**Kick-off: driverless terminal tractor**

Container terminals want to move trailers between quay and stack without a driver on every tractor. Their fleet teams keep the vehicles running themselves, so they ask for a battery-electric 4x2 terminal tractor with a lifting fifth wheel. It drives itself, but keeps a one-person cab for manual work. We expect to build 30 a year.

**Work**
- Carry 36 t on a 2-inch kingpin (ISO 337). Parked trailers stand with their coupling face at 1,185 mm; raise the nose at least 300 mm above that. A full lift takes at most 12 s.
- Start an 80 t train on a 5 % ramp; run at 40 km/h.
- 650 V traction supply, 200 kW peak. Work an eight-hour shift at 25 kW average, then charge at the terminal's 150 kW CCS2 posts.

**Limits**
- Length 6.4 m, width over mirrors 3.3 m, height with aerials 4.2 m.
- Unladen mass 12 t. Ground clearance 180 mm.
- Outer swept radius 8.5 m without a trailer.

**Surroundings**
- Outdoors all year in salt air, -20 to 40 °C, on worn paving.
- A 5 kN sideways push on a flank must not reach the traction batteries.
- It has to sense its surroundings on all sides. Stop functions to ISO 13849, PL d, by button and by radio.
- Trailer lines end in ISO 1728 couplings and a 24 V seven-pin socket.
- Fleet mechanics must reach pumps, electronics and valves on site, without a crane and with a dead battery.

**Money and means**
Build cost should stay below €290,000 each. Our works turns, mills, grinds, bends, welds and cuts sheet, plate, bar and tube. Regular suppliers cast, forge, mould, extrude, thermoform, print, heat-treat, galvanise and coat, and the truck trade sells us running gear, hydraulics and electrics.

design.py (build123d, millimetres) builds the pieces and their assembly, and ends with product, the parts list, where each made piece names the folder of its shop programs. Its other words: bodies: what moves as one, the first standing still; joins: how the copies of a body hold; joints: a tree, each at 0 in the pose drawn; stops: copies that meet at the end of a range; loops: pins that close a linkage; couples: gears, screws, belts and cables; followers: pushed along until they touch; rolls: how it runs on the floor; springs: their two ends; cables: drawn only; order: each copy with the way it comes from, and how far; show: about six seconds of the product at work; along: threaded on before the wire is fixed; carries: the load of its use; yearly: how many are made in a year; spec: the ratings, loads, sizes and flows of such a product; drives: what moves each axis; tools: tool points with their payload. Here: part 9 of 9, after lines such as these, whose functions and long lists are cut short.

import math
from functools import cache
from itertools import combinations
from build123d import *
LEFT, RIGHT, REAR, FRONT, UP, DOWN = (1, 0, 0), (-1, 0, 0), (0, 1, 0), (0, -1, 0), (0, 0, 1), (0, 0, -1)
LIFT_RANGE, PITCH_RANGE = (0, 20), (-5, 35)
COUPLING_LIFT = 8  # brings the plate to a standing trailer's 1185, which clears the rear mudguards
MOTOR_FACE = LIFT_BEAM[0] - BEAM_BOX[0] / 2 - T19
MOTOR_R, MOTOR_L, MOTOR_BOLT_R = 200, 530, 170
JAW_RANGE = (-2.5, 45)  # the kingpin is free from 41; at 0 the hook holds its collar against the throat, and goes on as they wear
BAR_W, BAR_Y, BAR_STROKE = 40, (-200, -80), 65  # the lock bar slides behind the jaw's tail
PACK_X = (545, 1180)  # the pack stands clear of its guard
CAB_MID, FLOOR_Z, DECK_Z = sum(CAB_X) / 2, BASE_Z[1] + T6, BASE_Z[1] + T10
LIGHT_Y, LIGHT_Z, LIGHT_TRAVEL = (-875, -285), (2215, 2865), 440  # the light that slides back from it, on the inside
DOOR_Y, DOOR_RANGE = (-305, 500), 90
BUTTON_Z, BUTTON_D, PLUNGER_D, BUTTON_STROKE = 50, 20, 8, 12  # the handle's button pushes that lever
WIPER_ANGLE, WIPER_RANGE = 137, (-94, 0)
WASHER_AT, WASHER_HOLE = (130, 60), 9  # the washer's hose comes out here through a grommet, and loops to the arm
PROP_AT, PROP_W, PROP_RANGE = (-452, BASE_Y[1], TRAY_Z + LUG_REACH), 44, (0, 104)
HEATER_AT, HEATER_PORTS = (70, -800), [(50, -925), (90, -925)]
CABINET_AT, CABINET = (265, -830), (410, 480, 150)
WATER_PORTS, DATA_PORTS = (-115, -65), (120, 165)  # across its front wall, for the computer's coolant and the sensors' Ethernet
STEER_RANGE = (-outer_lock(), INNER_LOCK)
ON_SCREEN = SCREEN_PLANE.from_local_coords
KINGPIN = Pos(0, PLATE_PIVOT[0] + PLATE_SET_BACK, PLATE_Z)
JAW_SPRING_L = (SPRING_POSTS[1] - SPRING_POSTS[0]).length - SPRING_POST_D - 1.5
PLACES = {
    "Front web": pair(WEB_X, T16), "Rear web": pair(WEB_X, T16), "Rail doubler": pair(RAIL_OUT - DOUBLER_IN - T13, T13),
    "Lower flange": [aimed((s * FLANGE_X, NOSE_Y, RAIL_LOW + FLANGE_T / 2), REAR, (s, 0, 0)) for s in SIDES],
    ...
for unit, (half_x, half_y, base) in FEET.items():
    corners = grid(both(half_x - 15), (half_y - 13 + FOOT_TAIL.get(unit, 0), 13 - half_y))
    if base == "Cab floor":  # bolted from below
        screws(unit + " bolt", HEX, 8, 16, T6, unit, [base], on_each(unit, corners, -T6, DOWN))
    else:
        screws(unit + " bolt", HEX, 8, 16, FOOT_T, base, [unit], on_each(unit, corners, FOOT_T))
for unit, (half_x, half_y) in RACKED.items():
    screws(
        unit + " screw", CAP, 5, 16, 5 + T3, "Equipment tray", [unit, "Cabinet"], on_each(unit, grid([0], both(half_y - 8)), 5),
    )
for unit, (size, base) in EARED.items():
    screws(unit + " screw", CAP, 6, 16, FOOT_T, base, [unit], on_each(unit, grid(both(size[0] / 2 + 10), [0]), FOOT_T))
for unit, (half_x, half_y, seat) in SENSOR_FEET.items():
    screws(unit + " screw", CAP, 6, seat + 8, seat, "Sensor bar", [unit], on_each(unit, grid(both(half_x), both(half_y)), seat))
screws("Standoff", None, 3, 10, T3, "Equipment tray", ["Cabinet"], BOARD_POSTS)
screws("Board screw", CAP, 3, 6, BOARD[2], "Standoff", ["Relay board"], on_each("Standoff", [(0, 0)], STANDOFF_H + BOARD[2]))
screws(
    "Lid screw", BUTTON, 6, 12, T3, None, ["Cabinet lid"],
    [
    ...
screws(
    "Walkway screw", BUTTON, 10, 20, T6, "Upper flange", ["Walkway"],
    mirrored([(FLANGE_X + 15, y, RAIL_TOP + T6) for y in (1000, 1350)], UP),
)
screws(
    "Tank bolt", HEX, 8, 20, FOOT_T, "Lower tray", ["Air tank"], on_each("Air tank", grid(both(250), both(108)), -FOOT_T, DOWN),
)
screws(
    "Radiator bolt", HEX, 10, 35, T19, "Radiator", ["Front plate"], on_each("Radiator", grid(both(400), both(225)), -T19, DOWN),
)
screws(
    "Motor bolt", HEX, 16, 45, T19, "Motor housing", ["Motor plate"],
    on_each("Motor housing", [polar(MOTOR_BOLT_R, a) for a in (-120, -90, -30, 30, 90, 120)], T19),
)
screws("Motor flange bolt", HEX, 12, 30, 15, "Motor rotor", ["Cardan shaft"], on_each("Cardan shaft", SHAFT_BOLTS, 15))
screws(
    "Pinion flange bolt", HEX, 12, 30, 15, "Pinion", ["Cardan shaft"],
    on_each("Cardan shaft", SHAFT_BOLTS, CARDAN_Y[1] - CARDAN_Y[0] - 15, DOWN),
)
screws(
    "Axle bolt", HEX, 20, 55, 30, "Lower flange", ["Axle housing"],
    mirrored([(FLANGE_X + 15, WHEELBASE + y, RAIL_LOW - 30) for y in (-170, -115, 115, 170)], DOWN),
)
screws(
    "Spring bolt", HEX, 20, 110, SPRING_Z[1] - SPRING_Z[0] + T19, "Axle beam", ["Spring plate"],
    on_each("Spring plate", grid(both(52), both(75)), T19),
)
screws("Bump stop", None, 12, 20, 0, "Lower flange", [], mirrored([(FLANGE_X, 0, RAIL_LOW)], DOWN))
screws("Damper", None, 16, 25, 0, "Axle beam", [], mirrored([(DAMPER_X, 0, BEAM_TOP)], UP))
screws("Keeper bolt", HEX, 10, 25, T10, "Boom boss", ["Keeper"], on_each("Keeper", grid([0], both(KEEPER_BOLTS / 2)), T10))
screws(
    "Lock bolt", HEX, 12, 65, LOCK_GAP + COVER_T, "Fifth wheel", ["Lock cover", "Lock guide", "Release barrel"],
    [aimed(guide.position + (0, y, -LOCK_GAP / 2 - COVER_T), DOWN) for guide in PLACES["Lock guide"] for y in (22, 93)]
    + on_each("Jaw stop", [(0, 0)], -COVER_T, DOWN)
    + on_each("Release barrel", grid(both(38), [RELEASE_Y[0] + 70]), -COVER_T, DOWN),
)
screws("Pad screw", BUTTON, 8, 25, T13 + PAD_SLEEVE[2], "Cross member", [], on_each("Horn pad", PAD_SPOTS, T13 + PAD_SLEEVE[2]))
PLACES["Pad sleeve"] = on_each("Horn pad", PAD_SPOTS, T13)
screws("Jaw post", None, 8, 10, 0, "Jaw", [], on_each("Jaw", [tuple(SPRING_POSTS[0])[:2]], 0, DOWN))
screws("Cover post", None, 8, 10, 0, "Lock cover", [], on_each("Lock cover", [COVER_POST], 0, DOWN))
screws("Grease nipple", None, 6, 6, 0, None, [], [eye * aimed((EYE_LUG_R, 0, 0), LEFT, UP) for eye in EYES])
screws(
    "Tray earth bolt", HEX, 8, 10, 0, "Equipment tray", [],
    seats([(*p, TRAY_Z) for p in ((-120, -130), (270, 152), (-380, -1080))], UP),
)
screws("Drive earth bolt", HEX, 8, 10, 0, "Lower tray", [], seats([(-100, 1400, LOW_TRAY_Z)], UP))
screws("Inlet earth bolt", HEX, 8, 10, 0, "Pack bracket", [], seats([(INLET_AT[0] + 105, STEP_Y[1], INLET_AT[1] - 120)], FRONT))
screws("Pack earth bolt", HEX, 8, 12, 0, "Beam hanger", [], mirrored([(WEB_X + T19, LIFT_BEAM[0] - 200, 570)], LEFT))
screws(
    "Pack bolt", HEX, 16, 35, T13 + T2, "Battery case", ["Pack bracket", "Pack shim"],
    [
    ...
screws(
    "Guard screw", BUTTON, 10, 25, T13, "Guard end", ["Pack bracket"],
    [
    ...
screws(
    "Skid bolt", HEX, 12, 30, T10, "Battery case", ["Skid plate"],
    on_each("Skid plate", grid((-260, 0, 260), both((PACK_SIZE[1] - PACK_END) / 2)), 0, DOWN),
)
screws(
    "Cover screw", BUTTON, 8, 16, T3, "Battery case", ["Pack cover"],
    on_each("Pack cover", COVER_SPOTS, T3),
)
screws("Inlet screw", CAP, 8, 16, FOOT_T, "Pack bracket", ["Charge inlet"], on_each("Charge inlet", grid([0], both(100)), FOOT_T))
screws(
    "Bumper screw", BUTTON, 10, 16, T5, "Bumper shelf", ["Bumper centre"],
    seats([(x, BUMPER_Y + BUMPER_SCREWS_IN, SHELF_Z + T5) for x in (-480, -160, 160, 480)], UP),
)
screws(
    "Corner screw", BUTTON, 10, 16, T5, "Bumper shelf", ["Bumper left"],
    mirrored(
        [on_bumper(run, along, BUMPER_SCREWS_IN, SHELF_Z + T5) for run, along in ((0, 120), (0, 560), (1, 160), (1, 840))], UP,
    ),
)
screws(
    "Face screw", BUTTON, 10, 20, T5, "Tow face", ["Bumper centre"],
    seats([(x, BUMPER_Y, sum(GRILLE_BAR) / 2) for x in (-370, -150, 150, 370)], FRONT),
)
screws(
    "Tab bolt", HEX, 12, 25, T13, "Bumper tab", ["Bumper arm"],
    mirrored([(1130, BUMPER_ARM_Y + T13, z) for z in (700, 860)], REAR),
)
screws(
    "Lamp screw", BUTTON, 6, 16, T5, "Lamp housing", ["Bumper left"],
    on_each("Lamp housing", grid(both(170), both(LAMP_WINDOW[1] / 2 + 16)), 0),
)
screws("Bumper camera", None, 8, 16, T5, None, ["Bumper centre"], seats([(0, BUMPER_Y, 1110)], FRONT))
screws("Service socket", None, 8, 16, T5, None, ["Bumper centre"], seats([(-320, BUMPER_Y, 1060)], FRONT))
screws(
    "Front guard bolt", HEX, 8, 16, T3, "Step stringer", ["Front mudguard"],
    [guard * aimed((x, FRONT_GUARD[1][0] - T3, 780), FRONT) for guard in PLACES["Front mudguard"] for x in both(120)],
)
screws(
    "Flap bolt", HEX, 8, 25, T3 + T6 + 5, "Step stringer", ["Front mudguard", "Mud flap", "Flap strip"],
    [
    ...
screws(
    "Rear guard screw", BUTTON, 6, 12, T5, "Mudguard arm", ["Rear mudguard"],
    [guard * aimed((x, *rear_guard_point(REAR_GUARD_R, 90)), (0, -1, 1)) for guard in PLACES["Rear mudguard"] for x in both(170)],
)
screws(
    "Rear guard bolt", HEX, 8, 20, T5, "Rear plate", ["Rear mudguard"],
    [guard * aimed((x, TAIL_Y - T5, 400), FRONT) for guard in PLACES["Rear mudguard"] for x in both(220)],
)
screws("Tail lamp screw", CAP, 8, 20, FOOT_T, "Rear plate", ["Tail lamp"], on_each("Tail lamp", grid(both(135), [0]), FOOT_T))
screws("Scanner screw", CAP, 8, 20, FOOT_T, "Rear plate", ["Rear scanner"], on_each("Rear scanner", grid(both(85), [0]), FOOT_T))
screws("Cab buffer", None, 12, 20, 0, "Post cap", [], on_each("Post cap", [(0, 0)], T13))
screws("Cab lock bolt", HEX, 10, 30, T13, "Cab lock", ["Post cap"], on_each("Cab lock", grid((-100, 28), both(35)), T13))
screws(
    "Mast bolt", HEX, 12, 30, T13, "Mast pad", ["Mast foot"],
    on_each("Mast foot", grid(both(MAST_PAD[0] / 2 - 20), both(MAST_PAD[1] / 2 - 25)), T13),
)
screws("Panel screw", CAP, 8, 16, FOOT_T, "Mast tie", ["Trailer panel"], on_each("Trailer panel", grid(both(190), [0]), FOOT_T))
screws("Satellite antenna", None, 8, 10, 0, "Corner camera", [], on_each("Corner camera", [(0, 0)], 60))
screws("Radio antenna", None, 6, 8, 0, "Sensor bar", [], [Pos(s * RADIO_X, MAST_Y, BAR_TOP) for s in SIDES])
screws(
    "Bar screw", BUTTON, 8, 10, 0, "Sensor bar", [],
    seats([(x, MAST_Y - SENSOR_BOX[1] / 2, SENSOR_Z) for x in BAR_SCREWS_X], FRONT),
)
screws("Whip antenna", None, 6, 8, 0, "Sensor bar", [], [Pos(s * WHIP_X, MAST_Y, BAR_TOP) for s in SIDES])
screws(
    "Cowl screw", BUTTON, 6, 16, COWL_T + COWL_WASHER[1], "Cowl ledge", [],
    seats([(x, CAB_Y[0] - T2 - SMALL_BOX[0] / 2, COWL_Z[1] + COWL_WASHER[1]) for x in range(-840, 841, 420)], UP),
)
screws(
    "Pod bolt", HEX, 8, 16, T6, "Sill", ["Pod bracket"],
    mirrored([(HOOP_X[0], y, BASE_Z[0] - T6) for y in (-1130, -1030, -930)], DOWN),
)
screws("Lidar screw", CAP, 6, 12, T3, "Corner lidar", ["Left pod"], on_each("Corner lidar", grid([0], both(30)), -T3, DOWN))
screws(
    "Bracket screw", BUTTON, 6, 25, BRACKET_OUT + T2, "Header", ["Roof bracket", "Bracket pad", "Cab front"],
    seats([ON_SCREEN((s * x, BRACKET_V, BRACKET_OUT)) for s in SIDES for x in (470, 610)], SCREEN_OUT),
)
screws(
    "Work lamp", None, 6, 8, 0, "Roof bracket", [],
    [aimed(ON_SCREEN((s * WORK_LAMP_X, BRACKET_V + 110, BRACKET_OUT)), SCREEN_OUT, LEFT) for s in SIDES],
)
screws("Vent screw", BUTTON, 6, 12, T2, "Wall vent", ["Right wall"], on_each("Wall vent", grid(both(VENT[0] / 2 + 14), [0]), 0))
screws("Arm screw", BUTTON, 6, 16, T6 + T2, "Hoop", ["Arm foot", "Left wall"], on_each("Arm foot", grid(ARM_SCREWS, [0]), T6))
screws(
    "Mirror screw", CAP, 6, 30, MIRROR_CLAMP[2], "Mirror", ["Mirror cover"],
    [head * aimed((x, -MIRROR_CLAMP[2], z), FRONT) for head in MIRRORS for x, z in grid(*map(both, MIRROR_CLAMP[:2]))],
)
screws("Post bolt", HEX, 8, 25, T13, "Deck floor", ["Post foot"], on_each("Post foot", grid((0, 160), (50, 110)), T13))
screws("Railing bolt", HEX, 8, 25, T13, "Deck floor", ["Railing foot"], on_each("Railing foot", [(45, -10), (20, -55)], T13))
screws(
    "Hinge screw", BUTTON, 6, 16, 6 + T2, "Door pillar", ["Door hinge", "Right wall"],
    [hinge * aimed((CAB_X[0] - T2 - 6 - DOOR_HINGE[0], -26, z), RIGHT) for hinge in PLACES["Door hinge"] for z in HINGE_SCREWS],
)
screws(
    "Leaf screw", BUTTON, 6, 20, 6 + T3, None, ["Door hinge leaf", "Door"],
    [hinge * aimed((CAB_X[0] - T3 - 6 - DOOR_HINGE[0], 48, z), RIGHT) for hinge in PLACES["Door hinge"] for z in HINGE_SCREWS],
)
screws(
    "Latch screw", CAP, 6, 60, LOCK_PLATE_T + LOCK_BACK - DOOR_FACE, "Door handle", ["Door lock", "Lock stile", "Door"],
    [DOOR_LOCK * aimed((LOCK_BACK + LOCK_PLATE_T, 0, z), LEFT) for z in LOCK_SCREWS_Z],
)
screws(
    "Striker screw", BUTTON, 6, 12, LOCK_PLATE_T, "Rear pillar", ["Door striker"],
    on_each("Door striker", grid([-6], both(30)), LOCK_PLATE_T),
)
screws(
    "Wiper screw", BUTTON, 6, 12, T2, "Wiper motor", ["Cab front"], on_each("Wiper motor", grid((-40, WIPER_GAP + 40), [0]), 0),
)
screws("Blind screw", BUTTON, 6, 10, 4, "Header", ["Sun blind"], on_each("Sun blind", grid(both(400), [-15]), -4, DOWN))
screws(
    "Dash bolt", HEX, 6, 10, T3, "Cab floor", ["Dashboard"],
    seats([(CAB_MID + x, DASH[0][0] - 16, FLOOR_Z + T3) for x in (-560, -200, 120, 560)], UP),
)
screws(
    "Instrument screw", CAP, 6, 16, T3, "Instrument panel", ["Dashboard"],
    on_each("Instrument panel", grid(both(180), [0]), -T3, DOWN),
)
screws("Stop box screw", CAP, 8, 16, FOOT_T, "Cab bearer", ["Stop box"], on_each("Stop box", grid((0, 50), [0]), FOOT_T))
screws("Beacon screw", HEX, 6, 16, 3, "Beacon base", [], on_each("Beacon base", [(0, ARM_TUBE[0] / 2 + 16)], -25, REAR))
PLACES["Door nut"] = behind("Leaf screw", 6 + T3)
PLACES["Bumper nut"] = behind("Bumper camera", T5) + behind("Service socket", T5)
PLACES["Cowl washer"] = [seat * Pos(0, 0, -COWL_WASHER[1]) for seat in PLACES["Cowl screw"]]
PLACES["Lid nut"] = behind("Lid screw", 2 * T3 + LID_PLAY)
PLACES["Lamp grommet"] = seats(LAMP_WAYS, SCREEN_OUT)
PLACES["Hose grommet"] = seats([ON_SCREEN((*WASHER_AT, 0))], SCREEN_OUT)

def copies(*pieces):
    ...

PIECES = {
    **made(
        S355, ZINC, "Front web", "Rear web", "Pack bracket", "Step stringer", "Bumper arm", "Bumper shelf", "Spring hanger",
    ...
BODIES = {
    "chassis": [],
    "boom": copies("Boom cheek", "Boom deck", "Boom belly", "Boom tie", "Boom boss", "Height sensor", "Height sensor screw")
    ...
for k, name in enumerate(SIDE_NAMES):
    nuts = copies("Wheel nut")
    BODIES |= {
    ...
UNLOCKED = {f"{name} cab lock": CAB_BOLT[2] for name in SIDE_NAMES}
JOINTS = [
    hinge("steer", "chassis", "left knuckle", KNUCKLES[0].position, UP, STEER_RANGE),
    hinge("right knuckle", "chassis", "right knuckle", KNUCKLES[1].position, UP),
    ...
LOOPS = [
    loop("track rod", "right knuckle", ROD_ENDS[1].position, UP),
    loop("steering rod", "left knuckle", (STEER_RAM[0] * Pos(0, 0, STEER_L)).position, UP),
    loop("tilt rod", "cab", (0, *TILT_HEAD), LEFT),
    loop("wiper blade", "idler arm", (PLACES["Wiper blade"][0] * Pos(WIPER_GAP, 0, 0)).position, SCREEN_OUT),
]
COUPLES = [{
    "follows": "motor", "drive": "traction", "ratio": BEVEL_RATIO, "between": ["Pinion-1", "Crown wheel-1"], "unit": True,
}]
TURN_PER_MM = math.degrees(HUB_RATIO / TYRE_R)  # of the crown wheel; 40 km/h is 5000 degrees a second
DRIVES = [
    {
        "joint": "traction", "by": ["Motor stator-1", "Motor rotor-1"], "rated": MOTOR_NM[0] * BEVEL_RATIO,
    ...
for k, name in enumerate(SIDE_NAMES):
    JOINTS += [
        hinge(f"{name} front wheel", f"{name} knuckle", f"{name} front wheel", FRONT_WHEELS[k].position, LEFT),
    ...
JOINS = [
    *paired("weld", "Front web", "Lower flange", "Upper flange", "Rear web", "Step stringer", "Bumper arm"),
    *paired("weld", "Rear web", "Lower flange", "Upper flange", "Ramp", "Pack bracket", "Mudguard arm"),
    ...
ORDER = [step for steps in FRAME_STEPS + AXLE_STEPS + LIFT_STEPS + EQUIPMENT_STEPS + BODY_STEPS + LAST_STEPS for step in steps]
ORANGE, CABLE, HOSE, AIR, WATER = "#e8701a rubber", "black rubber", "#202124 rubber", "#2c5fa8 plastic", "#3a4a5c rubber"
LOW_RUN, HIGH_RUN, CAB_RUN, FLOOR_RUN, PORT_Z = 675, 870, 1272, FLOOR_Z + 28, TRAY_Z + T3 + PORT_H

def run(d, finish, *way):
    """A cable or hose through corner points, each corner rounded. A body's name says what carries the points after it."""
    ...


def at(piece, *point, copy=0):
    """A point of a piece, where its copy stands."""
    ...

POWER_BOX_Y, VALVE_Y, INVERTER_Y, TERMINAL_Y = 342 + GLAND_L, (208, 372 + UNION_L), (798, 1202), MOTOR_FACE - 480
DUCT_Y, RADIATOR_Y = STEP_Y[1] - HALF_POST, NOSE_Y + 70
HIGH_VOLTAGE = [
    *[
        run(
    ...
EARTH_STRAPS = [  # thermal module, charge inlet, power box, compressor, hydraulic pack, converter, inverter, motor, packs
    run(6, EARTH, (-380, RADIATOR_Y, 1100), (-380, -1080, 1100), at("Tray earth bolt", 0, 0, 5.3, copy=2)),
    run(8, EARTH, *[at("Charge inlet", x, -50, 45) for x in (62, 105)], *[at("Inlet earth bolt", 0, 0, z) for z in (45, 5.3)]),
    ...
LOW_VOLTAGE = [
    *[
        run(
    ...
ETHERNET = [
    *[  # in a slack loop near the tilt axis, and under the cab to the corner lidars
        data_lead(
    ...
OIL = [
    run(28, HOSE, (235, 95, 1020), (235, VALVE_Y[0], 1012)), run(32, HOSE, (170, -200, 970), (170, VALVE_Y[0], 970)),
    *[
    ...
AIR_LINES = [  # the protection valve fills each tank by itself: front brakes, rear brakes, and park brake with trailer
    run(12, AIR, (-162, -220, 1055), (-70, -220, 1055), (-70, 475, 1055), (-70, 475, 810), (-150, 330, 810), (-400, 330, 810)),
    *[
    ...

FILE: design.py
COOLANT = [
    # the drive's circuit, through the radiator: inverter, then motor
    run(
        25, WATER, (340, RADIATOR_Y, 690), (340, -1200, 690), (120, -950, 640), (120, 300, 600), (120, 530, 600),
        (120, 680, 680), (120, INVERTER_Y[0], 680),
    ),
    run(25, WATER, (-160, INVERTER_Y[1], 660), (-160, 1540, 660), (-130, 1640, 600), (-130, MOTOR_FACE - MOTOR_L, 600)),
    run(
        25, WATER, (130, MOTOR_FACE - MOTOR_L, 400), (130, 1600, 400), (130, 1480, 375), (130, 720, 375), (40, 480, 560),
        (-150, 200, 600), (-340, -300, 620), (-340, -600, 690), (-340, RADIATOR_Y, 690),
    ),
    # the packs' circuit, through chiller and heater
    run(
        25, WATER, (395, RADIATOR_Y, 690), (395, -600, 690), (395, -300, 600), (395, 400, 600), (405, 700, 440), (405, 1480, 440),
        (PACK_X[0], 1480, 440),
    ),
    run(25, WATER, (PACK_X[0], 1500, 345), (-PACK_X[0], 1500, 345)),
    run(
        25, WATER, (-PACK_X[0], 1480, 440), (-405, 1480, 440), (-405, 700, 440), (-395, 400, 600), (-395, -300, 600),
        (-395, -600, 690), (-395, RADIATOR_Y, 690),
    ),
    # branches of it: chilled to the driving computer, heated to the cab
    *[
        run(12, WATER, (x, RADIATOR_Y, 1135), (x, -1160, 1135), (x, -1160, PORT_Z), (x, -1019, PORT_Z))
        for port in WATER_PORTS for x in [CABINET_AT[0] + port]
    ],
    *[
        run(
            16, WATER, (x, RADIATOR_Y, 1135), (x, -1232, 1135), (x, -1232, 1000), (x, -1120, 1000), (x, -1120, 1135), "cab",
            (x, y, 1135), (x, y, FLOOR_Z),
        )
        for x, y in HEATER_PORTS
    ],
]
WASHER_HOSE = run(
    5, CABLE, "cab", at("Washer bottle", 30, -80, 130), (320, -900, 1510), (320, -1085, 1510), (640, -1085, 1700),
    *[ON_SCREEN((WASHER_AT[0] + u, WASHER_AT[1] + v, z)) for u, v, z in ((0, -60, -30), (0, 0, -18), (0, 0, 30), (-20, -60, 55))],
    "wiper arm", *[at("Wiper arm", 0, 0, z) for z in (70, 40)],
)
CABLES = HIGH_VOLTAGE + EARTH_STRAPS + LOW_VOLTAGE + ETHERNET + OIL + AIR_LINES + COOLANT + [WASHER_HOSE]

product = {
    "name": "Autonomous terminal tractor",
    "yearly": 30,
    "pieces": PIECES,
    "bodies": BODIES,
    "joins": JOINS,
    "joints": JOINTS,
    "loops": LOOPS,
    "couples": COUPLES,
    "followers": [{"joint": "door pawl", "between": ["Door pawl-1", "Door button-1"], "toward": -1}],
    "stops": [{"joint": "plate pitch", "at": at, "between": ["Fifth wheel-1", "Boom cheek-1"]} for at in PITCH_RANGE]
    + [{"joint": "jaw", "at": at, "between": ["Jaw-1", f"Jaw stop-{k + 1}"]} for k, at in enumerate(JAW_RANGE)]
    + [{"joint": "steer", "at": at, "between": ["Left knuckle-1", "Axle beam-1"]} for at in STEER_RANGE]
    + [{"joint": "cab prop", "at": at, "between": ["Cab prop-1", "Equipment tray-1"]} for at in PROP_RANGE]
    + [{"joint": "door button", "at": at, "between": ["Door button-1", "Door handle-1"]} for at in (0, BUTTON_STROKE)]
    + [
        {"joint": "window", "at": at, "between": ["Sliding light-1", buffer]}
        for at, buffer in zip((0, LIGHT_TRAVEL), copies("Window buffer"))
    ]
    + [
        {"joint": "door", "at": 0, "between": ["Door-1", "Rear pillar-2"]},
        {"joint": "door", "at": DOOR_RANGE, "between": ["Door hinge leaf-1", "Door hinge-1"]},
    ],
    "springs": [{
        "copy": "Jaw spring-1", "from": ["jaw", list(PLACES["Jaw spring"][0].position)],
        "to": ["fifth wheel", list(at("Jaw spring", 0, 0, JAW_SPRING_L))],
    }],
    "drives": DRIVES,
    "rolls": {
        "along": list(FRONT),
        "wheels": [
            ["left front wheel", "Front tyre-1"], ["right front wheel", "Front tyre-2"], ["left rear wheel", "Rear tyre-2"],
            ["right rear wheel", "Rear tyre-4"],
        ],
        "driven_by": "left rear wheel",
    },
    "tools": [{"on": "Fifth wheel-1", "at": list(KINGPIN.position), "payload_kg": 36000}],
    "carries": [{"on": ["Fifth wheel-1"], "newtons": 353000}, {"on": ["Seat-1"], "newtons": 1200}],
    "cables": CABLES,
    "order": ORDER,
    "show": [
        {"move": {"lock": BAR_STROKE}, "seconds": 0.2},
        {"move": {"jaw": JAW_RANGE[1], "lift": COUPLING_LIFT, "plate pitch": COUPLING_LIFT + 12}, "seconds": 0.6},
        {"move": {"traction": -1200 * TURN_PER_MM, "plate pitch": COUPLING_LIFT}, "seconds": 1.1},
        {"move": {"jaw": 0}, "seconds": 0.2}, {"move": {"lock": 0}, "seconds": 0.2},
        {"move": {"lift": LIFT_RANGE[1], "plate pitch": LIFT_RANGE[1]}, "seconds": 1},
        {"move": {"traction": 600 * TURN_PER_MM, "steer": 35, "wiper": WIPER_RANGE[0]}, "seconds": 1.2},
        {"move": {"traction": 1500 * TURN_PER_MM, "steer": 0, "wiper": 0}, "seconds": 0.8},
        {"move": {"lift": 0, "plate pitch": 0, **UNLOCKED}, "seconds": 0.6}, {"move": {"cab tilt": 30}, "seconds": 0.9},
    ],
    "spec": {"grams": 10_600_000, "volts": 650, "watts": 200_000},
}
